**Kick-off: small automatic ladler**

We make die-casting auxiliaries and sell them through dealers. Many foundries with cold-chamber machines of 125 to 400 t still pour by hand. They need an automatic ladler: it dips a cup into the holding furnace, carries the metal across and pours it into the shot sleeve. Plan for 300 a year at a factory cost of 4,500 euros, without cup and control cabinet.

**What it must do**
- Carry 7 kg at the cup's shaft, of which 3.5 kg is aluminium.
- Cover 1,650 mm level from dip to pour, in 8 s or less.
- Lower the cup 450 mm into the furnace, straying no more than 80 mm sideways.
- Keep the cup level on the way. Tip it 50° back and 100° forward.
- Work a shot every 40 s, three shifts a day, beside melt at 700 °C.

**Where it must fit**
- The body, apart from whatever carries the cup, stands between furnace and machine: 450 mm wide at most.
- 350 kg at most, in one lift. A dealer's fitter sets it up, and shifts the pouring height by 150 mm either way.
- Floor: three M16 studs on corners of a 270 x 320 mm rectangle. A hose duct crosses the front left corner, which has no stud.
- Existing cups fit a 22 mm shaft nose with an 8 mm cross pin, and a 30 mm shaft behind it.
- Supply 380 V three-phase, 1.3 kW. The cabinet stands apart; cables plug in.

**What may go wrong**
- The cup stays where it is when power fails.
- Overrunning either end position cuts the drive, even if the controller hangs.
- A broken sensor lead must read as "melt reached".
- A cup that catches may cost one cheap part, which the customer changes himself.
- Electrical equipment to IEC 60204-1.

---

## What the cup's path asks

Heights are above the floor; x is level from the post, positive toward the furnace. The cup needs a near-vertical dip, then a long level run, at about 750,000 shots a year. The welds in the moving links must therefore stay under their fatigue limit.

| Way to move the cup | At the brief's limits | Verdict |
|---|---|---|
| Carriage on an overhead beam | over 1,650 mm of beam and a 450 mm lift; three drives | stands over both machines; too dear |
| Arm with driven shoulder and elbow | stretched 1.63 m, about 380 N m at the shoulder and 150 at the elbow | two matched drives, one of them over the melt |
| Five-link arm with one crank | one drive traces the whole path | chosen |

The links are: crank 245 mm, short link 230, long link 165 + 560, main arm 685, ladle arm 940. From 6° to 143° of crank the cup's shaft goes from x = 781 to x = -1,071. Over the first 450 mm of rise it strays under 60 mm.

## Turning the crank

Near the furnace, one radian of crank lifts elbow and cup by about 1.05 m. Ladle arm and load weigh 26 kg; main arm and long link weigh 29 kg and rise half as far. That is 9.81 x (26 x 1.05 + 29 x 0.53) = 419 N m. With crank and short link I allow 470 N m at rest and 630 when speeding up, both to be measured.

A 0.75 kW motor gives 5.1 N m. Through 300:1 at half efficiency that is 765 N m, at 1,400 / 300 = 4.7 rpm, or 28°/s. A bought 7.5:1 worm reducer comes first, then our own 40:1 worm stage.

In line with the worm, the motor would end 450 mm to the right of the post, where half the allowed width is 225. The right-angle reducers turn both motors backward into the hood.

The worm's lead angle is atan(4/40) = 5.7°, too steep to rely on for holding. The motor gets a spring brake of 4 N m, against 470 / 300 = 1.6 N m of load.

The crank pin sees 630 / 0.245 = 2.6 kN. At the hub's edge the crank's bar is 65 x 25 mm, so it bends at 517 N m / 17,700 mm³ = 29 MPa. The fatigue limit of its weld, with the twist from the long link's offset, has yet to be worked out. The shaft runs in two 32010 taper bearings.

## Keeping the cup level

A motor at the tip would hang over the melt. Parallel rods fail on angle: the main arm swings about 146° and the cup tilts 180°, so the rods would pass their dead points. Two roller chains on equal 12-tooth sprockets do it instead, with shafts through the shoulder and elbow pivots. While the tilt motor stands, the cup stays level without any control.

The tilt drive is 0.18 kW through 200:1: 1.27 x 200 x 0.5 = 127 N m at 40°/s. A full cup asks about 69 N x 0.15 m = 10 N m. This worm's lead angle is 4.3°, so it should hold without a brake.

If the cup catches while the arm moves, the tilt inverter sees nothing. The tip sprocket therefore has no key. A 3 mm spring pin alone drives the ladle shaft: 6.32 kN x 10 mm = 63 N m, and up to 80 with scatter. At 80 N m the chain pulls 80 / 0.0245 = 3.3 kN; its turnbuckles bear 5.5.

## Ends of travel and melt sensing

A cam on the crank's rear spindle holds a proximity switch on from 5° to 146°. Beyond that the drive is cut past the controller. Buffered stops stand at 1° and 153°, inside the linkage's dead points at -6° and 157°. A dog on the crank meets them, and a web ties it to the hub so that the bar isn't twisted.

Three electrodes feel the melt. Two relays are held in through a loop out to each rod and back, so a broken lead drops them just as the melt does.

## One frame for both drives

A 25 mm face plate, a foot plate and two ribs are welded into a bracket. One cast gear case behind the face plate holds both worm stages in oil. A welded box would need the same four worm bores, plus oil-tight seams.

Each hub flange lies on half shims. The shoulder's centre the tilt wheel on its worm; the crank's set its bearings' end play.

The head stands on a ground 100 mm post in a slit collar, and can go 180 mm down or 200 up. The arm's side moment is about 300 N m. With the post fully up it tilts 0.0004 rad, or 0.4 mm at the pouring end.

## Pieces, at 300 a year

| Pieces | Material | Process | What it asks of the shape |
|---|---|---|---|
| Base, head, face and foot plates, ribs | S235 | laser, drilled, welded | flat outlines; shim seats milled after welding |
| Column, collar, post | S355 | sawn or turned tube | collar bore relieved at the weld |
| Crank, links and arms | S355 | sawn tube, turned bosses, laser-cut bars | seats bored after welding |
| Gear case and cover | cast iron | sand cast, milled | draft, and stock on the joint faces |
| Shafts, pins, flanges, caps | C45 | turned; shaft and pin fits ground | steps that rise toward a shoulder |
| Chain shafts | hardened shaft steel | cut, keyed | one diameter |
| Worms | 16MnCr5 | turned, hardened, polished | neck beside the thread |
| Hood, upper chain cover | DC01 | laser, bent or rolled | single bends |
| Lower chain cover, shims, conduit bracket | stainless 304 | laser, some bent or rolled | thin flat blanks, left bare |
| Electrode block | PTFE | sawn, milled | steel sleeves take the screw forces |

The cost aim decides three things: one motor drives the whole linkage, frame and arms are cut and welded without moulds, and the only patterns are for gear case and cover.

Geared motors, throated bronze wheel rims, bearings, seals, chains, encoders, switches and connectors are bought. Dealers can find most of these spares locally.

## Leads past two moving joints

Two keyed connectors sit under the housing, one for power and one for signals. A tie bar behind them takes the cables' pull. Hood and side cover have their own earth leads. The electrode leads run in an 18 mm metal conduit that loops at shoulder and elbow and ends at a bracket on the ladle arm.

## Building and servicing it

1. Weld the pedestal and frame, clamp the post, bolt on the frame and gear case.
2. Fit the hub flanges on their shims. Hold each bare worm aside while its wheel goes in, then add bearings and caps.
3. Close the case; fit motors, encoders, cams, tray and board.
4. Fit stops, crank, short link and main arm; hang the ladle arm in the elbow; push the long link on its three pins.
5. Fit chains, covers, conduit and electrodes. Slide the hood on from behind.

The junction board stays wired when the hood comes off. A new shear pin goes in under the lower chain cover.

## Check against the brief

| Target | Verdict |
|---|---|
| 7 kg at the shaft | 765 N m against 630 estimated; to be tested |
| 1,650 mm level | met: 1,852 mm |
| 450 mm dip, 80 mm stray | met: stray under 60 mm; full depth even with the post 150 mm down, where the cup's shaft stays 205 mm above the floor |
| 8 s from dip to pour | 137° / 28 = 4.9 s at full speed; with slow approach, to be tested |
| Level cup | equal sprockets; chain slack to be tested |
| Tilt 50° / 100° | met: 60° / 120° |
| Shot every 40 s, three shifts | to be tested: the long link's middle weld sees an estimated 19.1 MPa, of 19.6 allowed, and weld stresses are estimates; the crank's weld has yet to be worked out |
| Heat of the melt | tip bearings for 250 °C; to be tested |
| Height ±150 mm | met: -180 / +200 |
| Body 450 mm wide | met: about 405 mm, from the left stop screw's end to the screw heads on the hood's right side |
| 350 kg, one lift | estimated at 320 kg without the lifting screw named below, to be weighed; the two eye bolts carry 500 kg slanting |
| Studs, duct, cup nose | met: three studs at 270 x 320 mm, front left corner cut off; 22 mm nose, 8 mm pin, 30 mm shaft behind |
| 380 V, 1.3 kW | 1.73 x 380 x 2.52 A = 1.66 kVA, about 1.25 kW at a power factor of 0.75, or 1.29 with brake and 24 V supply. Inverter losses come on top, so the controller must keep both motors from full load at once; to be measured |
| Holds on power failure | arm met: brake 2.5 times the load; the tilt's worm is to be tested, and its motor needs a brake if it creeps |
| Overrun cut | run-on of about 2.8° leaves 1.2° to the near stop; to be tested |
| Broken lead | the held-in loops drop the relays; to be tested with the cabinet |
| Caught cup | costs one spring pin; its shear load is to be tested |
| IEC 60204-1 | not shown yet: earth bonding, insulation and stop functions are to be tested with the cabinet |
| 4,500 euros | not costed, which must be done before release; served by the single linkage drive, the welded frame and arms, and having only two castings |

These weak spots stay open:
- When the pin shears, the cup swings free and may spill. A fence with spatter panels must close off the arm's sweep, and opening its gate must stop both drives; floor space and cost have to be worked out.
- If the long link's middle weld breaks, arm and metal fall, so its stress range may reach only 26.5 / 1.35 = 19.6 MPa (1.35 is Eurocode 3's fatigue factor where a break has grave consequences). The crank pin bends both tubes alike, and with a 4 mm wall the lower one's weld would see an estimated 25 MPa. Both walls are therefore 6 mm, which raises the section modulus from 13,600 to 18,000 mm³: 25 x 13,600 / 18,000 = 18.9 MPa, or 19.1 with the 1.5 kg that the thicker wall adds. That leaves little to spare, so the stress must be measured before release, and a wider tube fitted if it is over 19.6.
- The arm wheel's bronze sees 490 MPa at the drive's peak, of 520 allowed. The arm inverter's torque limit must be set lower: at the 630 N m that the arm asks, it is about 330 MPa.
- The column has no jack, so setting the height needs a hoist. Without one the head drops once the collar is loosened: a self-locking lifting screw in the column must carry the post, and its room and cost have to be worked out.
- The cup's shaft pours 555 to 935 mm above the floor. A higher sleeve needs a plinth; the dealers must be asked for their machines' sleeve heights.
- At the end of the dip that shaft is 355 mm above the floor, and the arm's own end reaches 47 mm below it, the electrodes' points about 120. With the post 150 mm down, 355 - 150 = 205 mm is left for the full dip. That is why the column is 590 mm long: at 440 mm only 55 mm would be left, and a low setting would shorten the dip. Even so, the electrodes' points then come to about 85 mm above the floor, so the dealers must also be asked how thick their furnaces' bottoms are.

## Hot metal and a loose head

The model that follows still lacks the fence and the lifting screw. Both hold up the release of every machine.

design.py (build123d, millimetres) builds the pieces and their assembly, and ends with product, the parts list, where each made piece names the folder of its shop programs. Part 1 of 4:

FILE: design.py
"""Five-link automatic ladler for a cold-chamber die-casting machine."""
import math
from types import SimpleNamespace as Sizes

from build123d import *


# ---- Standards
PITCH = {3: 0.5, 4: 0.7, 5: 0.8, 6: 1, 8: 1.25, 10: 1.5, 12: 1.75, 16: 2}
CLEAR = {3: 3.4, 4: 4.5, 5: 5.5, 6: 6.6, 8: 9, 10: 11, 12: 13.5, 16: 18}
CAP_HEAD = {3: (5.5, 2.5), 4: (7, 3), 5: (8.5, 4), 6: (10, 5), 8: (13, 6), 10: (16, 8), 12: (18, 10)}  # ISO 4762: head, socket
BUTTON_HEAD = {3: (5.7, 1.65, 2), 4: (7.6, 2.2, 2.5), 5: (9.5, 2.75, 3)}  # ISO 7380: head, height, socket
KEYS = {6: (6, 3.5, 2.8), 8: (7, 4, 3.3), 14: (9, 5.5, 3.8)}  # DIN 6885 by width: height, depth in the shaft, in the hub
FINE, RUNOUT, LEAD_IN = 1.5, 3, 1  # pitch of lock nuts and plugs; pitches drilled past a thread; chamfer
K6, M6, G6, SLIDE, PILOT = 0.012, 0.025, 0.015, 0.04, 0.08  # ISO 286, on the shaft: over a pressed bearing's bore, lightly and heavily loaded; under an adjusted one's; under a keyed hub; under a bolted rim
P7, M7, SHIM = 0.03, 0.012, 1  # a seat under a heavily and a lightly loaded bearing; shims, chosen at assembly from 0.5 to 1.5 in steps of 0.05
TAPERS = {"30204": (20, 47, 15.25, 14, 12), "30206": (30, 62, 17.25, 16, 14), "32006": (30, 55, 17, 17, 13), "32008": (40, 68, 19, 19, 14.5),
          "32010": (50, 80, 20, 20, 15.5)}  # ISO 355: bore, outside, width, cone, cup
CAGE_ROOM, GREASE_RING_T = 4, 0.3  # kept free behind each cup; the sheet of a ring that keeps a bearing's grease in
BALLS = {"6204": (20, 47, 14), "6006": (30, 55, 13), "6010": (50, 80, 16)}
LOCK_NUTS = {30: (45, 9), 40: (58, 11), 50: (70, 13)}  # self-locking: outside, height with the locking ring; each thread stands out past that ring
END_PLAY = 0.05  # at each of the tilt shaft's two thrust faces, set with a feeler
UP, DOWN = (Align.CENTER, Align.CENTER, Align.MIN), (Align.CENTER, Align.CENTER, Align.MAX)


def polar(radius, angle):
    return Vector(radius * math.cos(math.radians(angle)), radius * math.sin(math.radians(angle)))


def around(radius, count, first=0, centre=Vector()):
    return [tuple(centre + polar(radius, first + 360 * k / count))[:2] for k in range(count)]


def heading(start, end):
    return math.degrees(math.atan2(end.Y - start.Y, end.X - start.X))


def knee(p, from_p, q, from_q, side):
    """The pivot that lies at these distances from two others."""
    span = (q - p).length
    return p + polar(from_p, heading(p, q) + side * math.degrees(math.acos((from_p ** 2 + span ** 2 - from_q ** 2) / (2 * from_p * span))))


# ---- Linkage. The head's frame: x right, y up from the face plate's lower edge, z out of its face.
FACE_Y, HEAD_Z = -130, 1130
CRANK_AXIS, SHOULDER = Vector(-30, 130), Vector(60, 465)
CRANK, SHORT_LINK, LINK_UPPER, LINK_LOWER, MAIN_ARM, LADLE_ARM, ELBOW_TO_LINK = 245, 230, 165, 560, 685, 940, 275
CRANK_ANGLE, CRANK_DIP, CRANK_STANDBY, CRANK_POUR, CUP_ANGLE = 103, 6, 76, 143, 193
CUP_BACK, CUP_FORWARD = -60, 120  # the cup's tilt from level


def linkage(angle):
    """The long link's top and low pin, the elbow and the tip at this angle of the crank."""
    pin = CRANK_AXIS + polar(CRANK, angle)
    top = knee(SHOULDER, SHORT_LINK, pin, LINK_UPPER, -1)
    low = pin + polar(LINK_LOWER, heading(top, pin))
    elbow = knee(SHOULDER, MAIN_ARM, low, ELBOW_TO_LINK, 1)
    return top, low, elbow, elbow + polar(LADLE_ARM, heading(elbow, low))


TOP_PIN, LOW_PIN, ELBOW, TIP = linkage(CRANK_ANGLE)

# ---- Pedestal. Turned pieces are lists of steps: (diameter, from, to).
BASE = Sizes(x=165, y=190, t=20, corner=12, cut=[(-165, -18), (-42, -190)], drain=60, anchors=[(135, -160), (135, 160), (-135, 160)])
COLUMN = Sizes(d=150, wall=8, length=590)  # leaves room for the full dip with the post 150 down
BASE_GUSSET, HEAD_GUSSET, GUSSET_T, GUSSET_LAND = (82, 150), (108, 146), 10, 6
GUSSET_ANGLES = (0, 90, 180, 293)
POST = Sizes(d=100, wall=10, length=760)  # tube sold ground to f7; its paint adds 0.12
COLLAR_OUT, COLLAR_IN = [(133.5, -4, 0), (160, 0, 122)], [(104, -4, 20), (100.2, 20, 122)]  # the bore is relieved where the weld shrinks it
COLLAR = Sizes(edge=2, slit=2, cross_slit=25, saw=125, saw_path=110, saw_sweep=68, screw_x=-65, screw_z=(55, 95), seat=16, counterbore=20)
HEAD_PLATE = Sizes(w=376, depth=270, t=20, bolt_x=127, bolt_z=(-13, -235))

# ---- Frame and hood
FACE = Sizes(w=390, h=568, t=25, bore=103, hub_thread=12, switch_hole=40, gauge_hole=17, edge_z=-14, side_screws=(79, 296, 513), top_screws=(-137, 137), eyes=(-106, 106))
EYE = Sizes(d=10, length=17, collar=(25, 4), ring=(45, 25), notch=(30, 26, 10))  # DIN 580 M10; the hood is notched round each collar, which bears on the face plate
HUB_CIRCLES = ((CRANK_AXIS, 85), (SHOULDER, 76))
SWITCH_AT, GLAND_AT, GAUGE_AT = Vector(160, 537), Vector(-86, 547), Vector(-54, 299)
FOOT = Sizes(t=15, rib_x=175, rib=(205, 140), window=(200, 170), window_y=135, earth_x=(-138, -118, -158), earth_z=-200, tray_screws=[(x, -260) for x in (-160, 0, 160)])
HOOD = Sizes(t=2, depth=500, bottom=5, flange=25, back_screws=(60, 290, 520), plate_screws=[(y, z) for y in (328, 478) for z in (-115, -390)])
HOOD_REST = Sizes(size=(30, 15, 4), x=150)  # two lugs on the tray's flange carry the hood's back while its screws are out
CLINCH_HOLE, PANEL_STUD, SIDE_STUD = 5.4, (-165, 110), (-400, 110)  # M4 clinch nuts; each cover's earth stud
VENT, VENT_PITCH, VENT_ROWS, VENTS = (100, 6), 14, 10, [(110, 280), (-78, 427)]  # behind the motors' fans
TRAY = Sizes(t=4, w=376, front=-250, flange=28, screws=(-120, 120), screw_y=34, sockets=[(-125, -420), (-45, -420)], vent=(105, -400))
TIE_BAR = Sizes(t=2, w=170, h=65, foot=24, at=(-85, -465), screws=75, screw=16, slot=(3, 7), slots=(-62, -18, 20, 60), slot_z=52)
SOCKET = Sizes(flange=(43, 93), holes=(32, 83), cutout=(35, 65))  # rectangular connector, size 10B
BOARD_PLATE = Sizes(w=170, h=125, foot=28, t=2, at=(-100, -285), screw=17, screws=(-10, 70), post=4.2, board_z=75, board_lift=8)  # stands on the tray, facing the side cover
BOARD = Sizes(w=160, h=90, t=1.6, holes=(75, 80), row=30, switches=(52, 32, 12, -12, -32, -52), cabinet=-40, electrodes=25, lever=58, header=12)  # with the middles of its headers

# ---- Gear case
CASE = Sizes(back=-140, floor=-56, bore=100, worm_z=-90, side=89, pad=2.5, stock=3, cored=92, hub_depth=18, room=60, draft=1, room_draft=1.5, corner=8, low_r=107, low_room=91, high_room=69,
             low_box=(162, 330), low_room_top=312, dome=(50, 329), high_bottom=320, high_room_box=(340, 440))
CASE_SCREWS = [*(tuple(CRANK_AXIS + polar(99, a))[:2] for a in (22, 158, 202, 247, 293, 338)), (-105, 285), (45, 285), (-70, 321),
               (-15, 345), (136, 355), *(tuple(SHOULDER + polar(79, a))[:2] for a in (0, 60, 120, 180))]
LUG = Sizes(w=30, t=16, reach=14, draft=3, sink=(14, 4), at=[(CRANK_AXIS, 123, 0), (CRANK_AXIS, 123, 205), (SHOULDER, 108, 140)])  # sink: takes a fixture screw's head
LUG_SCREWS, COVER_SINKS = [tuple(axis + polar(r, a))[:2] for axis, r, a in LUG.at], [CASE_SCREWS[k] for k in (6, 7, 11, 14)]
CASE_DOWELS = [tuple(CRANK_AXIS + polar(99, 225))[:2], tuple(SHOULDER + polar(79, 30))[:2]]
COVER = Sizes(t=16, draft=2, spot=18, skin=2, boss=106, boss_top=-174, seal=35, seal_z=(-171, -164), hole=22, plugs=[(-30, 55), (90, 356), (22, 405)], breather=(5, 320), pad_out=86, pad_d=52)
# The arm's chamber is filled up to the gauge through the breather's port, which opens into a dome 15 above the oil. The tilt's is filled to its upper plug, and breathes along its shaft.
# The bearings of shoulder, elbow and links stand clear of the oil and are packed with high-temperature grease.
COVER_PORTS, SEALING_RING = [*COVER.plugs, COVER.breather], (12, 16, 1.5)
TEETH, BACKLASH, FLANK = 40, 0.3, math.tan(math.radians(20))


def worm_stage(**sizes):
    """A one-start worm, DIN 3976, and its throated wheel."""
    s = Sizes(**sizes)
    s.wheel_d, s.lead = s.module * TEETH, math.pi * s.module
    s.worm_d = 2 * s.centres - s.wheel_d
    s.worm_od, s.worm_root = s.worm_d + 2 * s.module, s.worm_d - 2.5 * s.module
    s.groove = s.lead / 2 + BACKLASH / 2 - (s.worm_d - s.worm_root) * FLANK
    s.worm_at = s.axis + Vector(0, s.side * s.centres)
    journal, s.bore, width = TAPERS[s.bearing][:3]
    end, shoulder = CASE.side - SPIGOT, CASE.side - SPIGOT - width
    s.drive_end = CASE.side + REDUCER_PLATE_T + s.unit.width
    s.worm = [(journal + K6, -end, -shoulder), (s.collar, -shoulder, -s.thread), (s.worm_od, -s.thread, s.thread), (s.collar, s.thread, shoulder), (journal + K6, shoulder, end), (s.drive_d - SLIDE, end, s.drive_end)]
    s.cap_out, s.cap_in = [(s.bore - 0.05, SHIM - SPIGOT, 0), (s.cap, 0, CAP_T)], [(s.bore - 12, SHIM - SPIGOT, -SPIGOT + 4), (0, -SPIGOT + 4, CAP_T)]
    s.rim_in = [(s.pilot, -s.face / 2, WHEEL_WEB), (s.core_flange + 1, WHEEL_WEB, s.face / 2)]
    s.unit_holes = [(x, y) for x in (-s.unit.holes, s.unit.top_holes) for y in (-s.unit.holes, s.unit.holes)]
    return s


SPIGOT, CAP_T, REDUCER_PLATE_T, PLATE_RIM, WHEEL_WEB, O_RING_SEAT = 9.75, 10, 12, 10, 4, (5.2, 1.5)
ARM = worm_stage(axis=CRANK_AXIS, side=1, module=4, centres=100, face=40, rim=171, thread=35, bearing="30206", collar=37, neck=(28, 54), drive_d=25, end_screw=10, washer=(30, 2.5), key=(8, 50, 145), seal=40, shim=50,
                 cap=98, cap_circle=40, screw=8, pilot=90, core_flange=126, wheel_circle=54, wheel_screw=10, pads={1: (178, 310), -1: (178, 335)},
                 unit=Sizes(ratio=7.5, centres=50, width=87, foot=60, top=84, holes=40, top_holes=64, grip=80, face=80, hub=40, flange=120, neck=42, d=156, length=237, box=98, box_top=124, shaft=19, brake=55))
TILT = worm_stage(axis=SHOULDER, side=-1, module=3, centres=80, face=28, rim=128, thread=28, bearing="30204", collar=27, neck=(27, 54), drive_d=18, end_screw=8, washer=(24, 2), key=(6, 40, 130), seal=30, shim=37,
                  cap=78, cap_circle=32, screw=6, pilot=60, core_flange=92, wheel_circle=38, wheel_screw=6, pads={1: (315, 500), -1: (338, 500)},
                  unit=Sizes(ratio=5, centres=40, width=73, foot=50, top=72, holes=35, top_holes=55, grip=70, face=70, hub=30, flange=90, neck=33, d=122, length=190, box=80, box_top=104, shaft=11, brake=0))
ARM.core_out, ARM.core_in, ARM.core_key = [(80, -50, -20), (ARM.pilot - PILOT, -20, WHEEL_WEB), (ARM.core_flange, WHEEL_WEB, 20)], [(52, -50, 20)], (14, 63, -105)
TILT.core_out = [(30, -48, -46), (36, -46, -14), (TILT.pilot - PILOT, -14, WHEEL_WEB), (TILT.core_flange, WHEEL_WEB, 14), (36, 14, 21 - END_PLAY)]
TILT.core_in, TILT.core_key, CORE_SET_SCREW = [(20, TILT.core_out[0][1], TILT.core_out[-1][2])], (6, 40, -95), -30  # core and sprocket are set against the sleeve's bushes; the rear bearing floats
CRANK_FLANGE_OUT, CRANK_FLANGE_IN = [(99.95, -48, 0), (196, 0, 15)], [(80 - P7, -48, 0), (72, 0, 12), (54, 12, 15)]
SHOULDER_FLANGE_OUT, SHOULDER_FLANGE_IN = [(99.95, -50, 0), (176, 0, 15)], [(80 - P7, -50, -30), (72, -30, -15), (80 - P7, -15, 15)]
FLANGE_GROOVE = (95.2, -41, -37)  # for an O-ring 95 x 3
# Each flange lies on two half shims, in a seat that is milled to a height over the face plate's back, so the plate's rolled thickness doesn't count
# The shoulder's shims centre the tilt wheel on its worm. A ring behind the crank's rear cup centres the arm wheel, and the crank's shims then leave 0.05 of end play.
# Both wheels are set to 0.1, by the mark that the blued worm leaves on their teeth.
SHIM_SEATS, SHIM_GAP = [(CRANK_AXIS, CRANK_FLANGE_OUT[1][0] + 2), (SHOULDER, SHOULDER_FLANGE_OUT[1][0] + 2)], 1
WHEEL_SHIM_OUT, WHEEL_SHIM_IN = [(79.7, 0, SHIM)], [(72, 0, SHIM)]
NIPPLE = Sizes(angle=225, z=5, thread=6, way=4)  # greases the shoulder's bearings from the flange's rim
CRANK_SHAFT, CRANK_KEY = [(50 + M6, -160, -140), (52.06, -140, -70), (62, -70, -20), (50 + M6, -20, 50), (45 - SLIDE, 50, 135)], (14, 63, 95)  # the wheel's seat is s6
SPINDLE, CRANK_SHAFT_IN = [(20, -311, -160), (16.03, -160, -138)], [(16, -160, -135), (0, -135, 135)]
SLEEVE_OUT = [(50, -66, -48), (50 - G6, -48, 5), (60, 5, 65), (50 - G6, 65, 119.5), (42 - SLIDE, 119.5, 182), (40, 182, 199)]
SLEEVE_IN, SLEEVE_KEY, SLEEVE_RELIEF, NUT_RELIEF = [(26, -66, -46), (22, -46, 165), (26, 165, 185), (34, 185, 199)], (8, 32, 152), (47.7, -50, -47), (37.7, 182, 185)
SHAFT_D, SHAFT_EDGE = 20, 0.5
TILT_SHAFT, ELBOW_SHAFT = [(SHAFT_D, -261, 219)], [(SHAFT_D, 54, 219)]
ENCODER = Sizes(d=70, length=38, ears=44, collar=9)
CAM = Sizes(base=22, lobe=30, flank=5, t=10, z=-228, pitch=25, gap=2, mark=28, overrun=(1, 3), allowance=4)
SWITCH_BRACKET = Sizes(w=36, t=5, out=70, foot=32, beyond=16, screws=12, screw_out=92, thread=8.5)
# Where each cam holds its switch on, from and to, in its shaft's angle. The 12 mm switch sees a lobe 2 mm beyond its edge, so each lobe is cut shorter by that allowance at both ends.
# A short lobe slows the axis down, and its end marks the place: dip, standby, pour, cup level.
# A range cam holds its switch on over the whole working range; beyond it, or with a broken lead, the drive is cut. It is set at its low end, and the longer overrun at the other takes up the switch's scatter.
ARM.lobes = [(CRANK_DIP, CRANK_DIP + CAM.mark), (CRANK_STANDBY, CRANK_STANDBY + CAM.mark), (CRANK_POUR - CAM.mark, CRANK_POUR), (CRANK_DIP - CAM.overrun[0], CRANK_POUR + CAM.overrun[1])]
TILT.lobes = [(0, CAM.mark), (CUP_BACK - CAM.overrun[0], CUP_FORWARD + CAM.overrun[1])]
ARM.cam_z, TILT.cam_z = ([CAM.z - k * CAM.pitch for k in range(len(s.lobes))] for s in (ARM, TILT))
ARM.ears, TILT.ears = 0, -90

# ---- Stops, and the lever switch, which the main arm trips in mid-stroke as it passes from the furnace's side to the casting machine's
STOP = Sizes(angles=(3, 151), along=119, aside=74, block=(64, 30, 40), corner=6, screws=20, stud_z=26, reach=42)
CLAMP = Sizes(w=106, h=42, t=20, z=54, gap=0.5, screws=42, counterbore=(14, 12))
DOG, DOG_RELIEF, DOG_NOSE = [(10, -10, 0), (20, 0, 55)], (7.7, -3, 0), (4, 5.5)  # a blunt cone, which lifts the roller by 10 degrees from either side
LEVER = Sizes(length=35, angle=171, z=36, roller=20, ears=25, flange=5, arm=(22, 13, 6), rim=2)  # arm: hub, eye, thickness

# ---- Links
BOSS, PIN_SEAT, PIN_FACE = 85, 28, 130
CRANK_HUB_OUT, CRANK_HUB_IN = [(88, 50, 135)], [(45, 50, 135)]
CRANK_HUB = Sizes(slit=2, screw=(-9, 33, 80), counterbore=17, puller_circle=34)  # the screw's head lies on the side away from bar, web and dog, where the tools reach it after welding
BAR = Sizes(w=45, t=25, eye=70, short_z=73)
CRANK_BAR = Sizes(w=55, root=42, flare=150)  # it widens into the hub on one edge only, for the short link's boss passes the other
CRANK_DOG, CRANK_WEB_T = Sizes(at=102, t=35, z=17), 20  # a web ties the dog to the hub, so that the stops don't twist the bar
SHORT_HUB_OUT, SHORT_HUB_IN = [(96, 66, 119)], [(80 - P7, 66, 81), (72, 81, 104), (80 - P7, 104, 119)]
SPACER_OUT, SPACER_IN = [(58, *SHORT_HUB_IN[1][1:])], [(50.2, *SHORT_HUB_IN[1][1:])]  # takes the arm nut's force past the balls
SHORT_BOSS_OUT, SHORT_BOSS_IN = [(72, 73, PIN_FACE)], [(42, 73, 105), (PIN_SEAT, 105, PIN_FACE)]
PIN, PIN_RELIEF, END_WASHER = [(PIN_SEAT + 0.03, 106, PIN_FACE), (40, PIN_FACE, 143), (30 - G6, 143, 191), (30, 191, 205)], (27.7, 190, 193), (38, 5)
LINK_BOSS_OUT, LINK_BOSS_IN = [(BOSS, 132, 198)], [(55 - P7, 132, 160), (48, 160, 176), (55 - P7, 176, 198)]
PIVOT_CAP_OUT, PIVOT_CAP_IN, CAP_CIRCLE, CAP_ROUND = [(54.9, 195, 198), (BOSS, 198, 204), (58, 204, 225)], [(48, 195, 219), (0, 219, 225)], 35.5, 3
TUBE = Sizes(depth=40, wall=4, inner_r=2, link=70, arm=90, link_z=168, main_z=165, ladle_z=106, link_end=26, vent=3, seam=(4, 0.2))
LINK_WALL = 6  # the long link is bent both ways at every shot, most of all at its middle boss
SHOULDER_BOSS_OUT, SHOULDER_BOSS_IN = [(60, 120, 122), (BOSS, 122, 185)], [(42, 120, 185)]
ELBOW_BOSS_OUT, ELBOW_BOSS_IN = [(BOSS, 134, 188)], [(68 - P7, 134, 161), (61, 161, 161 + 2 * CAGE_ROOM), (68 - P7, 161 + 2 * CAGE_ROOM, 188)]
JOURNAL_OUT, JOURNAL_IN = [(BOSS, 80, 132), (50, 132, 142), (40 - G6, 142, 186), (40, 186, 202)], [(34, 80, 88), (26, 88, 108), (22, 108, 165), (26, 165, 185), (34, 185, 202)]
JOURNAL_RELIEF = (37.7, 185, 188)
ELBOW_SPACER_OUT, ELBOW_SPACER_IN = [(47, *ELBOW_BOSS_IN[1][1:])], [(40.1, *ELBOW_BOSS_IN[1][1:])]  # between the cones, faced to suit them, so that the nut is drawn up solid
LADLE_BOSS_OUT, LADLE_BOSS_IN = [(59.8, 82, 126), (BOSS, 126, PIN_FACE)], [(42, 82, 105), (PIN_SEAT, 105, PIN_FACE)]
TIP_BOSS_OUT, TIP_BOSS_IN = [(BOSS, 80, 146)], [(40, 80, 86), (47, 86, 100), (50, 100, 130), (55, 130, 146)]
TIP_FLANGE_OUT, TIP_FLANGE_IN = [(54.9, 143, 146), (TUBE.arm, 146, 152), (46, 152, 156)], [(48, 143, 146), (40, 146, 153), (31, 153, 156)]
LADLE_SHAFT = [(20 - SLIDE, 54, 86), (20 + K6, 86, 100), (26, 100, 120), (36, 120, 130), (30 + K6, 130, 144), (30 - SLIDE, 144, 186), (22, 186, 215)]
CROSS_PIN = Sizes(d=8, hole=7.97, length=60, z=206, sunk=1)  # ISO 8734 m6, in a hole that is reamed under size: 0.02 to 0.045 tight
CHAIN = Sizes(pitch=12.7, teeth=12, roller=8.51, inner=7.75, width=17, plate=11.8, upper_z=212.4 + END_PLAY, lower_z=60.4, gap=8, turnbuckle=(8, 13, 56))  # 08B-1; turnbuckle: thread, across flats, length
SPROCKET = Sizes(t=7.2, od=53.9, hub=33, length=28, screw_z=7.5, key_z=10, key=28)
SHEAR_PIN = Sizes(d=3, wall=0.6, slot=0.4, length=32, z=13)  # ISO 8752; it alone ties the tip sprocket to the ladle shaft
GUARD = Sizes(t=1.5, r=45.25, seam=0.2)
MAIN_GUARD = Sizes(length=MAIN_ARM + 2, z=(143, 223.5), screws=(100, 320, 560), screw_z=155, thread=4, notches=[], oiler=None)
LADLE_GUARD = Sizes(length=LADLE_ARM + 18, z=(43.5, 122), screws=(22, 330, 630, 918), screw_z=115, thread=4, oiler=(8, 40, 66))  # oiler: diameter, angle, z

# ---- Electrodes and conduit, along the ladle arm from its tip
PAD = Sizes(at=239, size=(66, 40, 12))
BLOCK = Sizes(at=228, z=92, size=(70, 68, 28), rods=(-22, 0, 22), rod_z=10, clamp_x=8, screws=[(-10, -11), (26, -11)], play=0.2)
ROD_CLAMP, BLOCK_SLEEVE = Sizes(d=14, z=3, screw=5), (9, 6.4)  # steel takes every screw's force, and the PTFE only insulates
ROD = Sizes(d=8, length=360, starts=(-75, 13, -78))  # the middle rod, the backup, is shipped pushed back; in use it is clamped 25 behind the others
# The backup's lead runs past the rod's end and doubles back to its lug
BACKUP_LOOP = [(8, 84, 107), (-8, 82, 113), (-26, 83, 109), (-31, 92, 100), (-22, 102, 93), (-13, 104, 92), (-3, 99, 93), (1, 93, 93)]
ROD_TIP, TIP_RELIEF, TIP_POINT = [(4, -7, 0), (10, 0, 12), (ROD.d, 12, 37)], (2.9, -1.6, 0), (3, 23)  # thread, collar and point; the point's end and length
BRACKET = Sizes(at=462, w=50, t=3, foot=32, h=47, z=98, hole_y=27, screws=(15, 25), screw_z=117, room=1)  # stands on the tube itself; both screws lie in front of the fitting, where a key reaches them
# From, to and z: the cover is notched round electrode pad and bracket, and slides off backward with the conduit in place
LADLE_GUARD.notches = [(198, 280, 80), (BRACKET.at - BRACKET.room, BRACKET.at + BRACKET.foot + BRACKET.room, BRACKET.z - BRACKET.w / 2 - BRACKET.room)]
CONDUIT, CLIP = 18, Sizes(ring=20.5, aside=17, w=10, t=1.6)


# ---- Features that many pieces share
def contour(steps, side, edge=None):
    """(radius, z) along the steps of an outside (side 1) or a bore (-1), with a lead-in on each outer corner."""
    edge = LEAD_IN if edge is None else edge
    points = []
    for k, (d, start, end) in enumerate(steps):
        for z, way, other in ((start, 1, steps[k - 1] if k else None), (end, -1, steps[k + 1] if k + 1 < len(steps) else None)):
            rise = side * (d - other[0]) / 2 if other else edge * 2
            size = min(edge, rise / 2, (end - start) / 4, d / 8) if rise > 0.15 else 0
            corner = [(d / 2 - side * size, z), (d / 2, z + way * size)][::way] if size else [(d / 2, z)]
            points += [p for p in corner if not points or p != points[-1]]
    return points


def half_section(outside, inside=(), edge=None):
    bore = contour(inside, -1, edge)[::-1] if inside else [(0, outside[-1][2]), (0, outside[0][1])]
    with BuildSketch(Plane.XZ) as section:
        Polygon(*contour(outside, 1, edge), *bore, align=None)
    return section.sketch


def groove(d, start, end):
    revolve(half_section([(d + 30, start, end)], [(d, start, end)], 0), Axis.Z, mode=Mode.SUBTRACT)


def drilled(d, depth):
    Cylinder(d / 2, depth, align=DOWN, mode=Mode.SUBTRACT)


def tapped(d, depth, pitch=None):
    pitch = pitch or PITCH[d]
    drilled(d, depth)
    drilled(math.ceil(round((d - pitch) * 10, 3)) / 10, depth + RUNOUT * pitch)


def sunk(d, depth):
    drilled(d, depth)
    with Locations((0, 0, -depth)):
        Cone(0, d / 2, 0.3 * d, align=DOWN, mode=Mode.SUBTRACT)


def notch(d, depth, way):
    """A screw head's seat, milled open toward the angle way."""
    drilled(d, depth)
    Box(2 * d, d, depth, rotation=(0, 0, way), align=(Align.MIN, Align.CENTER, Align.MAX), mode=Mode.SUBTRACT)


def led_in(d):
    Cone(d / 2 - 1, d / 2 + LEAD_IN, 1 + LEAD_IN, align=DOWN, mode=Mode.SUBTRACT)


def facing(point, normal):
    return Plane(origin=point, z_dir=normal).location


def on(points, z, normal=1):
    return [facing((x, y, z), (0, 0, normal)) for x, y in points]


def keyseat(d, width, length, z):
    with BuildSketch(Plane.YZ.offset(d / 2 - KEYS[width][1])) as slot:
        with Locations((0, z)):
            SlotOverall(length, width, rotation=90)
    extrude(slot.sketch, amount=d, mode=Mode.SUBTRACT)


def keyway(d, width):
    Box(d / 2 + KEYS[width][2], width, 600, align=(Align.MIN, Align.CENTER, Align.CENTER), mode=Mode.SUBTRACT)


def hex_prism(across, start, end, mode=Mode.ADD):
    with BuildSketch(Plane.XY.offset(start)) as section:
        RegularPolygon(across / 2, 6, major_radius=False)
    extrude(section.sketch, amount=end - start, mode=mode)


def angle_section(a, b, t):
    """A bent angle with its heel at the origin, legs a along x and b along y, inner radius t."""
    with BuildSketch() as section:
        Polygon((0, 0), (a, 0), (a, t), (t, t), (t, b), (0, b), align=None)
        fillet(section.vertices().sort_by_distance((t, t, 0))[0], t)
        fillet(section.vertices().sort_by_distance((0, 0, 0))[0], 2 * t)
    return section.sketch


def make_turned(outside, inside=(), edge=None):
    with BuildPart() as piece:
        revolve(half_section(outside, inside, edge), Axis.Z)
    return piece.part


# ---- Pedestal
def make_base_plate():
    with BuildPart() as plate:
        with BuildSketch() as outline:
            Polygon((BASE.x, -BASE.y), (BASE.x, BASE.y), (-BASE.x, BASE.y), *BASE.cut, align=None)
            chamfer([v for v in outline.vertices() if abs(v.X) > BASE.x - 1 and abs(v.Y) > BASE.y - 1], BASE.corner)
            Circle(BASE.drain / 2, mode=Mode.SUBTRACT)
            with Locations(*BASE.anchors):
                Circle(CLEAR[16] / 2, mode=Mode.SUBTRACT)
        extrude(amount=BASE.t)
    return plate.part


def make_gusset(foot, height):
    with BuildPart() as gusset:
        with BuildSketch():
            Polygon((0, 0), (foot, 0), (foot, GUSSET_LAND), (GUSSET_LAND, height), (0, height), align=None)
        extrude(amount=GUSSET_T / 2, both=True)
    return gusset.part


def make_column(tube):
    with BuildPart() as column:
        with BuildSketch():
            Circle(tube.d / 2)
            Circle(tube.d / 2 - tube.wall, mode=Mode.SUBTRACT)
        extrude(amount=tube.length)
    return column.part


def make_collar():
    with BuildPart() as collar:
        revolve(half_section(COLLAR_OUT, COLLAR_IN, COLLAR.edge), Axis.Z)
        with BuildSketch(Plane.XY.offset(COLLAR.cross_slit)):  # frees the clamping half from the welded rim
            SlotArc(Edge.make_circle(COLLAR.saw_path, start_angle=180 - COLLAR.saw_sweep, end_angle=180 + COLLAR.saw_sweep), COLLAR.saw)
        extrude(amount=COLLAR.slit, mode=Mode.SUBTRACT)
        Box(POST.d, COLLAR.slit, 300, align=(Align.MAX, Align.CENTER, Align.CENTER), mode=Mode.SUBTRACT)
        for z in COLLAR.screw_z:
            with Locations(Plane((COLLAR.screw_x, POST.d, z), x_dir=(1, 0, 0), z_dir=(0, 1, 0))):
                notch(COLLAR.counterbore, POST.d - COLLAR.seat, 180)
                drilled(CLEAR[12], POST.d)
                drilled(12, 2 * POST.d)
    return collar.part


def make_head_plate():
    with BuildPart() as plate:
        with BuildSketch():
            Rectangle(HEAD_PLATE.w, HEAD_PLATE.depth, align=(Align.CENTER, Align.MIN))
            with Locations(*[(x * HEAD_PLATE.bolt_x, -z) for x in (-1, 1) for z in HEAD_PLATE.bolt_z]):
                Circle(CLEAR[12] / 2, mode=Mode.SUBTRACT)
        extrude(amount=HEAD_PLATE.t)
    return plate.part


# ---- Frame
HUB_SCREWS = [p for centre, r in HUB_CIRCLES for p in around(r, 4, 0, centre)]
STOP_PLACES = [Pos(CRANK_AXIS) * Rot(0, 0, a) * Pos(STOP.along, side * STOP.aside) * Rot(0, 0, 90 + 90 * side) for a, side in zip(STOP.angles, (-1, 1))]
STOP_SCREWS = [tuple((place * Pos(x * STOP.screws, 0)).position)[:2] for place in STOP_PLACES for x in (-1, 1)]
SWITCH_SCREWS = around(LEVER.ears, 2, 0, SWITCH_AT)
FACE_EDGE_HOLES = [*(((side * FACE.w / 2, y, FACE.edge_z), (side, 0, 0), 4, 9) for side in (1, -1) for y in FACE.side_screws),
                   *(((x, FACE.h, FACE.edge_z), (0, 1, 0), 4, 9) for x in FACE.top_screws), *(((x, FACE.h, -FACE.t / 2), (0, 1, 0), EYE.d, EYE.length + 2) for x in FACE.eyes),
                   *(((side * HEAD_PLATE.bolt_x, 0, HEAD_PLATE.bolt_z[0]), (0, -1, 0), 12, 19) for side in (-1, 1))]  # mouth, outward, thread, depth


def make_face_plate():
    """The hub flanges pass it with room; the gear case behind it centres them."""
    with BuildPart() as plate:
        with BuildSketch() as outline:
            Rectangle(FACE.w, FACE.h, align=(Align.CENTER, Align.MIN))
            chamfer(outline.vertices().sort_by_distance((FACE.w, FACE.h, 0))[0], HOOD.t)  # clears the hood's bend
            for points, d in (([CRANK_AXIS, SHOULDER], FACE.bore), (HUB_SCREWS, CLEAR[FACE.hub_thread]), (STOP_SCREWS, 10), ([SWITCH_AT], FACE.switch_hole),
                              ([GAUGE_AT], FACE.gauge_hole), ([GLAND_AT], 20)):
                with Locations(*points):
                    Circle(d / 2, mode=Mode.SUBTRACT)
        extrude(amount=-FACE.t)
        for centre, d in SHIM_SEATS:
            with Locations(centre):
                drilled(d, SHIM)
        for points, d in ((SWITCH_SCREWS, 4), (LUG_SCREWS, 8)):
            with Locations(*on(points, -FACE.t, -1)):
                tapped(d, 14)
        for mouth, outward, d, depth in FACE_EDGE_HOLES:
            with Locations(facing(mouth, outward)):
                tapped(d, depth)
    return plate.part


EARTH_SCREWS = [(x, FOOT.earth_z) for x in FOOT.earth_x]
FOOT_THREADS = [*((side * HEAD_PLATE.bolt_x, -HEAD_PLATE.bolt_z[1], 12) for side in (-1, 1)), *((x, -z, 6) for x, z in (*FOOT.tray_screws, *EARTH_SCREWS))]


def make_foot_plate():
    with BuildPart() as plate:
        with BuildSketch():
            with Locations((0, FACE.t)):
                Rectangle(FACE.w - 2 * HOOD.t, HEAD_PLATE.depth - FACE.t, align=(Align.CENTER, Align.MIN))
            with Locations((0, FOOT.window_y)):
                RectangleRounded(*FOOT.window, 15, mode=Mode.SUBTRACT)
            for x, y, d in FOOT_THREADS:
                with Locations((x, y)):
                    Circle(d / 2, mode=Mode.SUBTRACT)
        extrude(amount=FOOT.t)
    return plate.part


# ---- Hood
HOOD_HEEL = Plane((FACE.w / 2 + HOOD.t, FACE.h + HOOD.t, 0), x_dir=(-1, 0, 0), z_dir=(0, 0, 1))
PANEL_HEEL = Plane((-FACE.w / 2, HOOD.bottom, 0), x_dir=(1, 0, 0), z_dir=(0, -1, 0))
TRAY_HEEL = Plane((-TRAY.w / 2, HOOD.depth - HOOD.t, 0), x_dir=(0, -1, 0), z_dir=(-1, 0, 0))
HOOD_SCREWS = [facing(Vector(mouth) + Vector(outward) * HOOD.t, outward) for mouth, outward, d, _ in FACE_EDGE_HOLES if d == 4 and min(outward) == 0]
PLATE_SCREWS = [facing((FACE.w / 2 + HOOD.t, y, z), (1, 0, 0)) for y, z in HOOD.plate_screws]  # they blank four clinch nuts for a name plate


def make_hood():
    with BuildPart() as hood:
        extrude(HOOD_HEEL * angle_section(FACE.w + 2 * HOOD.t, FACE.h + HOOD.t - HOOD.bottom, HOOD.t), amount=HOOD.depth, dir=(0, 0, -1))
        with Locations(*HOOD_SCREWS):
            drilled(CLEAR[4], HOOD.t)
        with Locations(*PLATE_SCREWS):
            drilled(CLINCH_HOLE, HOOD.t)
        with BuildSketch(Plane.XZ.offset(-FACE.h)):
            with Locations(*[(x, 0) for x in FACE.eyes]):
                RectangleRounded(EYE.notch[0], 2 * EYE.notch[1], EYE.notch[2])
        extrude(amount=-HOOD.t, mode=Mode.SUBTRACT)
    return hood.part


def vents(centres):
    with BuildSketch() as slots:
        with Locations(*centres):
            with GridLocations(0, VENT_PITCH, 1, VENT_ROWS):
                SlotOverall(*VENT)
    return slots.sketch


BACK_SCREW_Z = HOOD.flange - 9


def make_back_panel():
    """Its outer face is z = 0; the flange takes the side cover."""
    with BuildPart() as panel:
        extrude(PANEL_HEEL * angle_section(FACE.w, HOOD.flange, HOOD.t), amount=FACE.h - HOOD.bottom, dir=(0, 1, 0))
        chamfer(panel.edges().filter_by(Axis.Z).group_by(Axis.X)[-1].sort_by(Axis.Y)[-1], HOOD.t)
        extrude(vents(VENTS), amount=HOOD.t, mode=Mode.SUBTRACT)
        with Locations(*on([(x, TRAY.screw_y) for x in TRAY.screws], HOOD.t)):
            drilled(CLEAR[4], HOOD.t)
        with Locations(*[facing((-FACE.w / 2, y, BACK_SCREW_Z), (-1, 0, 0)) for y in HOOD.back_screws]):
            drilled(CLINCH_HOLE, HOOD.t)
        with Locations((*PANEL_STUD, HOOD.t)):
            drilled(4, HOOD.t)
    return panel.part


def make_hood_rest():
    with BuildPart() as rest:
        Box(*HOOD_REST.size, align=(Align.CENTER, Align.MAX, Align.MIN))
    return rest.part


SIDE_SCREWS = [*((FACE.edge_z, y) for y in FACE.side_screws), *((BACK_SCREW_Z - HOOD.depth, y) for y in HOOD.back_screws)]


def make_side_cover():
    with BuildPart() as cover:
        with BuildSketch():
            with Locations((0, HOOD.bottom)):
                Rectangle(HOOD.depth, FACE.h - HOOD.bottom, align=(Align.MAX, Align.MIN))
            with Locations(*SIDE_SCREWS):
                Circle(CLEAR[4] / 2, mode=Mode.SUBTRACT)
            with Locations(SIDE_STUD):
                Circle(4 / 2, mode=Mode.SUBTRACT)
        extrude(amount=HOOD.t)
    return cover.part


SOCKET_SCREWS = [(x + a * SOCKET.holes[0] / 2, -z + b * SOCKET.holes[1] / 2) for x, z in TRAY.sockets for a in (-1, 1) for b in (-1, 1)]

TIE_SCREWS = [(TIE_BAR.at[0] + side * TIE_BAR.screws, TIE_BAR.screw - TIE_BAR.at[1]) for side in (-1, 1)]
BOARD_PLATE_SCREWS = [(BOARD_PLATE.at[0] + BOARD_PLATE.screw, y - BOARD_PLATE.at[1]) for y in BOARD_PLATE.screws]


def make_tray():
    """Lies on the foot plate; y runs back from the face."""
    with BuildPart() as tray:
        extrude(TRAY_HEEL * angle_section(HOOD.depth - HOOD.t + TRAY.front, TRAY.flange, TRAY.t), amount=TRAY.w, dir=(1, 0, 0))
        extrude(vents([(TRAY.vent[0], -TRAY.vent[1])]), amount=TRAY.t, mode=Mode.SUBTRACT)
        with BuildSketch():
            with Locations(*[(x, -z) for x, z in TRAY.sockets]):
                RectangleRounded(*SOCKET.cutout, 2)
            with Locations(*SOCKET_SCREWS, *TIE_SCREWS, *BOARD_PLATE_SCREWS):
                Circle(4 / 2)
            with Locations(*[(x, -z) for x, z in FOOT.tray_screws]):
                Circle(CLEAR[6] / 2)
        extrude(amount=TRAY.t, mode=Mode.SUBTRACT)
        with Locations(*[facing((x, HOOD.depth - HOOD.t, TRAY.screw_y - FOOT.t), (0, 1, 0)) for x in TRAY.screws]):
            drilled(4, TRAY.t)
    return tray.part


def make_tie_bar():
    """Stands behind the sockets; each one's cables are tied to it through a pair of slots."""
    b = TIE_BAR
    with BuildPart() as bar:
        extrude(Plane.XZ * angle_section(b.foot, b.h, b.t), amount=b.w / 2, both=True)
        with Locations(*on([(b.screw, side * b.screws) for side in (-1, 1)], b.t)):
            drilled(CLEAR[4], b.t)
        with BuildSketch(Plane.YZ):
            with Locations(*[(-x, b.slot_z) for x in b.slots]):
                SlotOverall(b.slot[1], b.slot[0], rotation=90)
        extrude(amount=b.t, mode=Mode.SUBTRACT)
    return bar.part


BOARD_HOLES = [(a * BOARD.holes[0], b * BOARD.holes[1] / 2) for a in (-1, 0, 1) for b in (-1, 1)]
BOARD_POSTS = [(0, -x, BOARD_PLATE.board_z + y) for x, y in BOARD_HOLES]


def make_board_plate():
    """The foot lies on z = 0 and runs along +x; the board stands off the upright's outer face."""
    b = BOARD_PLATE
    with BuildPart() as plate:
        extrude(Plane.XZ * angle_section(b.foot, b.h, b.t), amount=b.w / 2, both=True)
        with Locations(*on([(b.screw, y) for y in b.screws], b.t)):
            drilled(CLEAR[4], b.t)
        with Locations(*[facing(p, (-1, 0, 0)) for p in BOARD_POSTS]):
            drilled(b.post, b.t)
    return plate.part


def make_junction_board():
    with BuildPart() as board:
        with BuildSketch():
            Rectangle(BOARD.w, BOARD.h)
            with Locations(*BOARD_HOLES):
                Circle(3.2 / 2, mode=Mode.SUBTRACT)
        extrude(amount=BOARD.t)
    return board.part


# ---- Gear case
def case_outline(side):
    with BuildSketch() as outline:
        for s, r, (low, high) in ((ARM, CASE.low_r, CASE.low_box), (TILT, side, (CASE.high_bottom, SHOULDER.Y))):
            with Locations(s.axis):
                Circle(r)
            with Locations((s.axis.X, low)):
                Rectangle(2 * side, high - low, align=(Align.CENTER, Align.MIN))
        fillet([v for v in outline.vertices() if CRANK_AXIS.Y + 1 < v.Y < SHOULDER.Y - 1], CASE.corner)
    return outline.sketch


def chamber(s):
    r, (low, high) = (CASE.low_room, (CRANK_AXIS.Y, CASE.low_room_top)) if s is ARM else (CASE.high_room, CASE.high_room_box)
    with BuildSketch() as outline:
        with Locations(s.axis):
            Circle(r)
        with Locations((s.axis.X, low)):
            Rectangle(2 * CASE.room, high - low, align=(Align.CENTER, Align.MIN))
        if s is ARM:
            with Locations((s.axis.X + CASE.room, low)):
                Rectangle(CASE.dome[0], CASE.dome[1] - low, align=(Align.MAX, Align.MIN))
        fillet([v for v in outline.vertices() if abs(v.X - s.axis.X) < CASE.room + 0.01], CASE.corner)
    return outline.sketch


def make_case_casting(stock=0):
    """The one-piece case as cast: it parts at its front face, and stock is left on both faces."""
    back, depth = Pos(0, 0, CASE.back - stock), -FACE.t - CASE.back + 2 * stock
    with BuildPart() as casting:
        extrude(back * case_outline(CASE.side + CASE.pad), amount=depth, taper=-CASE.draft)
        with BuildSketch(Plane.XY.offset(stock - FACE.t)):
            with Locations(*[Location(axis + polar(r - LUG.reach / 2, a), a) for axis, r, a in LUG.at]):
                SlotCenterToCenter(LUG.reach, LUG.w + 2 * stock * math.tan(math.radians(LUG.draft)))
        extrude(amount=-LUG.t - stock, taper=LUG.draft)
        for s in (ARM, TILT):
            room = extrude(back * chamber(s), amount=CASE.floor - CASE.back + stock, taper=CASE.room_draft, mode=Mode.PRIVATE)
            add(room.fillet(4, room.edges().group_by(Axis.Z)[-1]), mode=Mode.SUBTRACT)
            with Locations((s.axis.X, s.axis.Y, CASE.floor)):
                Cone(CASE.cored / 2, CASE.cored / 2 - 1, stock - FACE.t - CASE.floor, align=UP, mode=Mode.SUBTRACT)
    return casting.part


def case_side(s, side):
    """A machined side of the case, at its worm's axis: x up, z outward."""
    return Plane((s.axis.X + side * CASE.side, s.worm_at.Y, CASE.worm_z), x_dir=(0, 1, 0), z_dir=(side, 0, 0))


def make_gear_case():
    with BuildPart() as case:
        add(make_case_casting())
        for s in (ARM, TILT):
            for side, (low, high) in s.pads.items():
                face = case_side(s, side)
                with Locations(face * Pos((low + high) / 2 - s.worm_at.Y, 0)):
                    Box(high - low, 200, 20, align=UP, mode=Mode.SUBTRACT)
                with Locations(face):
                    drilled(s.bore, CASE.side - CASE.room + 6)
                    drilled(s.bore + O_RING_SEAT[0], O_RING_SEAT[1])
                    with Locations(*around(s.cap_circle, 4, 45)):
                        tapped(s.screw, 14)
        with Locations(*on([tuple(p)[:2] for p in (CRANK_AXIS, SHOULDER)], -FACE.t)):
            drilled(CASE.bore, -FACE.t - CASE.floor)
            led_in(CASE.bore)
        with Locations(*on(HUB_SCREWS, -FACE.t)):
            tapped(FACE.hub_thread, CASE.hub_depth)
        with Locations((GAUGE_AT.X, GAUGE_AT.Y, -FACE.t)):
            drilled(16, -FACE.t - CASE.floor)
        with Locations(*on(LUG_SCREWS, -FACE.t)):
            drilled(CLEAR[8], LUG.t)
            sunk(*LUG.sink)
        with Locations(*on(CASE_SCREWS, CASE.back, -1)):
            tapped(8, 16)
        with Locations(*on(CASE_DOWELS, CASE.back, -1)):
            drilled(8, 13)
            drilled(7.8, 15)
    return case.part


def make_cover_casting(stock=0):
    face = Pos(0, 0, CASE.back) * case_outline(CASE.side)
    with BuildPart() as casting:
        extrude(face, amount=-COVER.t - COVER.skin, taper=COVER.draft)
        if stock:
            extrude(face, amount=stock, taper=-COVER.draft)
        with Locations(*on([tuple(p)[:2] for p in (CRANK_AXIS, SHOULDER)], CASE.back - COVER.t, -1)):
            rise = CASE.back - COVER.t - COVER.boss_top + stock
            Cone(COVER.boss / 2, COVER.boss / 2 - rise * math.tan(math.radians(3)), rise, align=UP)
        fillet([e for e in casting.edges().filter_by(GeomType.CIRCLE) if e.is_closed and abs(e.arc_center.Z - CASE.back + COVER.t + COVER.skin) < 0.01], 3)
    return casting.part


COVER_SEATS = [(s, outside - fit, width + shim) for s, fit, shim, (_, outside, width, *_) in ((ARM, P7, SHIM, TAPERS["32010"]), (TILT, M7, 0, BALLS["6204"]))]
COVER_PADS = [(s.axis.X, s.axis.Y + s.side * COVER.pad_out) for s in (ARM, TILT)]
ENCODER_SCREWS = [p for s in (ARM, TILT) for p in around(ENCODER.ears, 2, s.ears, s.axis)]
BRACKET_SCREWS = [(s.axis.X + side * SWITCH_BRACKET.screws, s.axis.Y + s.side * SWITCH_BRACKET.screw_out) for s in (ARM, TILT) for side in (-1, 1)]
COVER_FACE = CASE.back - COVER.t


def make_case_cover():
    with BuildPart() as cover:
        add(make_cover_casting())
        for s, bore, width in COVER_SEATS:
            with Locations((s.axis.X, s.axis.Y, CASE.back)):
                drilled(bore, width)
                led_in(bore)
                drilled(round(bore) - 8, CASE.back - COVER.seal_z[1])  # clears the cage
                drilled(COVER.seal, CASE.back - COVER.seal_z[0])
                drilled(COVER.hole, CASE.back - COVER.boss_top)
        for points, d in (([*CASE_SCREWS, *COVER_PORTS], COVER.spot), (COVER_PADS, COVER.pad_d)):
            with Locations(*on(points, COVER_FACE - 2 * COVER.skin, -1)):
                drilled(d, 2 * COVER.skin)
        for points, d in ((CASE_SCREWS, CLEAR[8]), (CASE_DOWELS, 8), (COVER_PORTS, 12)):
            with Locations(*on(points, CASE.back)):
                drilled(d, COVER.t + 2 * COVER.skin)
        with Locations(*on(COVER_SINKS, CASE.back)):
            sunk(*LUG.sink)
        with Locations(*on(ENCODER_SCREWS, COVER.boss_top, -1)):
            tapped(4, 8)
        with Locations(*on(BRACKET_SCREWS, COVER_FACE, -1)):
            tapped(5, SWITCH_BRACKET.thread)
    return cover.part


NIPPLE_AT = polar(SHOULDER_FLANGE_OUT[1][0] / 2, NIPPLE.angle) + Vector(0, 0, NIPPLE.z)
NIPPLE_SEAT = Plane(NIPPLE_AT, x_dir=(0, 0, 1), z_dir=polar(1, NIPPLE.angle)).location


def make_hub_flange(outside, inside, circle, greased=False):
    with BuildPart() as flange:
        revolve(half_section(outside, inside), Axis.Z)
        groove(*FLANGE_GROOVE)
        with Locations(*on(around(circle, 4), outside[-1][2])):
            drilled(CLEAR[FACE.hub_thread], outside[-1][2])
        if greased:
            with Locations(NIPPLE_SEAT):
                tapped(NIPPLE.thread, 8)
                drilled(NIPPLE.way, outside[-1][0] / 2)
    return flange.part


def make_half_shim(flange, circle):
    with BuildPart() as half:
        with BuildSketch():
            Circle(flange[1][0] / 2)
            Circle(FACE.bore / 2, mode=Mode.SUBTRACT)
            with Locations(*around(circle, 4, 45)):
                Circle(CLEAR[FACE.hub_thread] / 2, mode=Mode.SUBTRACT)
            split(bisect_by=Plane.YZ.offset(SHIM_GAP / 2))
        extrude(amount=SHIM)
    return half.part

def make_worm(s):
    """Right-handed; the middle of a groove faces +x at z = 0."""
    root, top = s.worm_root / 2, s.worm_od / 2 + 0.5
    flare = (top - root) * FLANK
    with BuildPart(mode=Mode.PRIVATE) as one_turn:
        with BuildSketch(Plane.XZ):
            Polygon((root, -s.groove / 2), (top, -s.groove / 2 - flare), (top, s.groove / 2 + flare), (root, s.groove / 2), align=None)
        sweep(path=Edge.make_helix(s.lead, s.lead, root), is_frenet=True)
    turns = math.ceil(s.thread / s.lead + 0.5)
    with BuildPart() as worm:  # the hardened flanks are lapped and polished to Ra 0.4 instead of being ground
        with Locations(Rot(0, 0, 90)):
            Cylinder(s.worm_od / 2, 2 * s.thread)
        chamfer(worm.edges().filter_by(GeomType.CIRCLE), LEAD_IN)
        for k in range(-turns, turns):
            add(Pos(0, 0, k * s.lead) * one_turn.part, mode=Mode.SUBTRACT)
        for way in (-1, 1):
            shank = [p for p in contour(s.worm, 1)[::way] if way * p[1] > s.neck[1]]
            runout = [(d / 2, way * s.neck[1]) for d in (s.neck[0], s.collar) if s.neck[0] < s.collar]
            with BuildSketch(Plane.XZ):
                Polygon((0, way * s.thread), (s.neck[0] / 2, way * s.thread), *runout, *shank, (0, shank[-1][1]), align=None)
            revolve(axis=Axis.Z)
        keyseat(s.drive_d, *s.key)
        with Locations((0, 0, s.drive_end)):
            tapped(s.end_screw, 16)
    return worm.part


def tooth_gap(s, z):
    """The section at z of what the worm's thread sweeps out of the wheel as the two turn together."""
    pitch, tip = s.wheel_d / 2, s.worm_d - s.worm_root / 2
    root, top = s.centres - math.sqrt(tip ** 2 - z ** 2), s.rim / 2 + 0.3

    def flank(r, side):
        reach = []
        for turn in (k / 400 for k in range(-200, 201)):
            height = s.centres - r * math.cos(turn)
            if math.hypot(height, z) < tip + 1e-6:
                half = (s.lead + BACKLASH) / 4 + (s.worm_d / 2 - math.hypot(height, z)) * FLANK
                reach.append(pitch * turn - r * math.sin(turn) + side * s.lead * math.atan2(z, height) / math.tau + half)
        return polar(r, math.degrees(side * max(reach) / pitch))

    low, high = ([flank(root + (top - root) * k / 5, side) for k in range(6)] for side in (-1, 1))
    with BuildSketch(Plane.XY.offset(z)) as section:
        with BuildLine():
            add([Edge.make_spline(points, parameters=range(len(points))) for points in (low, high)])
            Line(low[0], high[0])
            RadiusArc(low[-1], high[-1], -top)
        make_face()
    return section.sketch


def make_wheel_rim(s):
    """Bought, hobbed to the worm: its throat wraps the thread, which bears along a line across each tooth. At z = 0 a tooth points along +x."""
    side, root = s.face / 2, s.wheel_d / 2 - 1.25 * s.module
    with BuildPart(mode=Mode.PRIVATE) as gap:
        loft([tooth_gap(s, (side - 1) * k / 3) for k in range(-3, 4)])
    with BuildPart() as rim:
        with BuildSketch(Plane.XZ):
            Polygon((root, -side), (s.rim / 2, -0.75 * side), (s.rim / 2, 0.75 * side), (root, side), *contour(s.rim_in, -1)[::-1], align=None)
            with Locations((s.centres, 0)):
                Circle(s.worm_d / 2 - s.module, mode=Mode.SUBTRACT)
        revolve(axis=Axis.Z)
        with PolarLocations(0, TEETH, 180 / TEETH):
            add(gap.part, mode=Mode.SUBTRACT)
        with Locations(*on(around(s.wheel_circle, 6, 30), WHEEL_WEB)):
            drilled(s.wheel_screw, s.face)
    return rim.part


def make_wheel_core(s):
    with BuildPart() as core:
        revolve(half_section(s.core_out, s.core_in), Axis.Z)
        keyway(s.core_in[0][0], s.core_key[0])
        with Locations(*on(around(s.wheel_circle, 6, 30), s.face / 2)):
            drilled(CLEAR[s.wheel_screw], s.face / 2 - WHEEL_WEB)
        if s is TILT:
            with Locations(facing((0, s.pilot / 2, CORE_SET_SCREW), (0, 1, 0))):
                drilled(5, s.pilot / 2)
    return core.part


def make_worm_cap(s):
    with BuildPart() as cap:
        revolve(half_section(s.cap_out, s.cap_in), Axis.Z)
        with Locations(*on(around(s.cap_circle, 4, 45), CAP_T)):
            drilled(CLEAR[s.screw], CAP_T)
    return cap.part


def make_reducer_plate(s):
    """Closes the worm's bore, holds its seal and carries the geared motor."""
    with BuildPart() as plate:
        with BuildSketch():
            with Locations(((s.unit.top_holes - s.unit.holes) / 2, 0)):
                RectangleRounded(s.unit.top_holes + s.unit.holes + 2 * PLATE_RIM, 2 * (s.unit.holes + PLATE_RIM), PLATE_RIM)
            with Locations(*s.unit_holes):
                Circle(s.screw / 2, mode=Mode.SUBTRACT)
        extrude(amount=REDUCER_PLATE_T)
        Cylinder(s.cap_out[0][0] / 2, SPIGOT, align=DOWN)
        chamfer(plate.edges().group_by(Axis.Z)[0], LEAD_IN)
        with Locations(facing((0, 0, -SPIGOT), (0, 0, -1))):
            drilled(s.cap_in[0][0], 4)
            drilled(s.seal, SPIGOT + 7)
            drilled(s.drive_d + 2, SPIGOT + REDUCER_PLATE_T)
        with Locations(*on(around(s.cap_circle, 4, 45), REDUCER_PLATE_T)):
            drilled(CLEAR[s.screw], REDUCER_PLATE_T)
            drilled(CAP_HEAD[s.screw][0] + 1, s.screw)
    return plate.part


def make_crank_shaft():
    with BuildPart() as shaft:
        revolve(half_section(CRANK_SHAFT, CRANK_SHAFT_IN), Axis.Z)
        keyseat(ARM.core_in[0][0], *ARM.core_key)
        keyseat(CRANK_HUB_IN[0][0], *CRANK_KEY)
    return shaft.part


def make_sleeve():
    with BuildPart() as sleeve:
        revolve(half_section(SLEEVE_OUT, SLEEVE_IN), Axis.Z)
        groove(*SLEEVE_RELIEF)
        groove(*NUT_RELIEF)
        keyseat(SHOULDER_BOSS_IN[0][0], *SLEEVE_KEY)
    return sleeve.part


UPPER_KEY, LOWER_KEY = (6, SPROCKET.key, CHAIN.upper_z - SPROCKET.key_z), (6, SPROCKET.key, CHAIN.lower_z + SPROCKET.key_z)


def make_tilt_shaft():
    with BuildPart() as shaft:
        revolve(half_section(TILT_SHAFT, edge=SHAFT_EDGE), Axis.Z)
        keyseat(SHAFT_D, *TILT.core_key)
        keyseat(SHAFT_D, *UPPER_KEY)
    return shaft.part


def make_elbow_shaft():
    with BuildPart() as shaft:
        revolve(half_section(ELBOW_SHAFT, edge=SHAFT_EDGE), Axis.Z)
        keyseat(SHAFT_D, *UPPER_KEY)
        keyseat(SHAFT_D, *LOWER_KEY)
    return shaft.part


def make_ladle_shaft():
    with BuildPart() as shaft:
        revolve(half_section(LADLE_SHAFT), Axis.Z)
        for d, z in ((SHEAR_PIN.d, CHAIN.lower_z + SHEAR_PIN.z), (CROSS_PIN.hole, CROSS_PIN.z)):
            with Locations(facing((SHAFT_D, 0, z), (1, 0, 0))):
                drilled(d, 2 * SHAFT_D)
        with Locations((0, 0, LADLE_SHAFT[-1][2])):
            Cone(0, 2, 3.5, align=DOWN, mode=Mode.SUBTRACT)  # centre hole
    return shaft.part


def make_cam(start, end):
    """The middle of its lobe lies along +x."""
    half = (end - start) / 2 - CAM.allowance
    with BuildPart() as cam:
        with BuildSketch():
            with BuildLine():
                CenterArc((0, 0), CAM.lobe, -half, 2 * half)
                CenterArc((0, 0), CAM.base, half + CAM.flank, 360 - 2 * (half + CAM.flank))
                for side in (-1, 1):
                    Line(polar(CAM.lobe, side * half), polar(CAM.base, side * (half + CAM.flank)))
            make_face()
            Circle(SHAFT_D / 2, mode=Mode.SUBTRACT)
        extrude(amount=CAM.t / 2, both=True)
        with Locations(facing((-CAM.base, 0, 0), (-1, 0, 0))):
            drilled(5, CAM.base)
    return cam.part


def make_switch_bracket(s):
    """The foot lies on z = 0 and runs along +x; the switches sit in the upright."""
    b = SWITCH_BRACKET
    with BuildPart() as bracket:
        extrude(Plane.XZ * angle_section(b.foot, COVER_FACE - s.cam_z[-1] + b.beyond, b.t), amount=b.w / 2, both=True)
        with Locations(*on([(b.screw_out - b.out, side * b.screws) for side in (-1, 1)], b.t)):
            drilled(CLEAR[5], b.t)
        with Locations(*[facing((b.t, 0, COVER_FACE - z), (1, 0, 0)) for z in s.cam_z]):
            drilled(12.5, b.t)
    return bracket.part


# ---- Stops and cam clamp
def make_stop_block():
    with BuildPart() as block:
        Box(*STOP.block, align=UP)
        fillet(block.edges().filter_by(Axis.Z), STOP.corner)
        with Locations(*on(around(STOP.screws, 2), STOP.block[2])):
            drilled(CLEAR[10], STOP.block[2])
        with Locations(facing((0, STOP.block[1] / 2, STOP.stud_z), (0, 1, 0))):
            drilled(12, STOP.block[1])
    return block.part
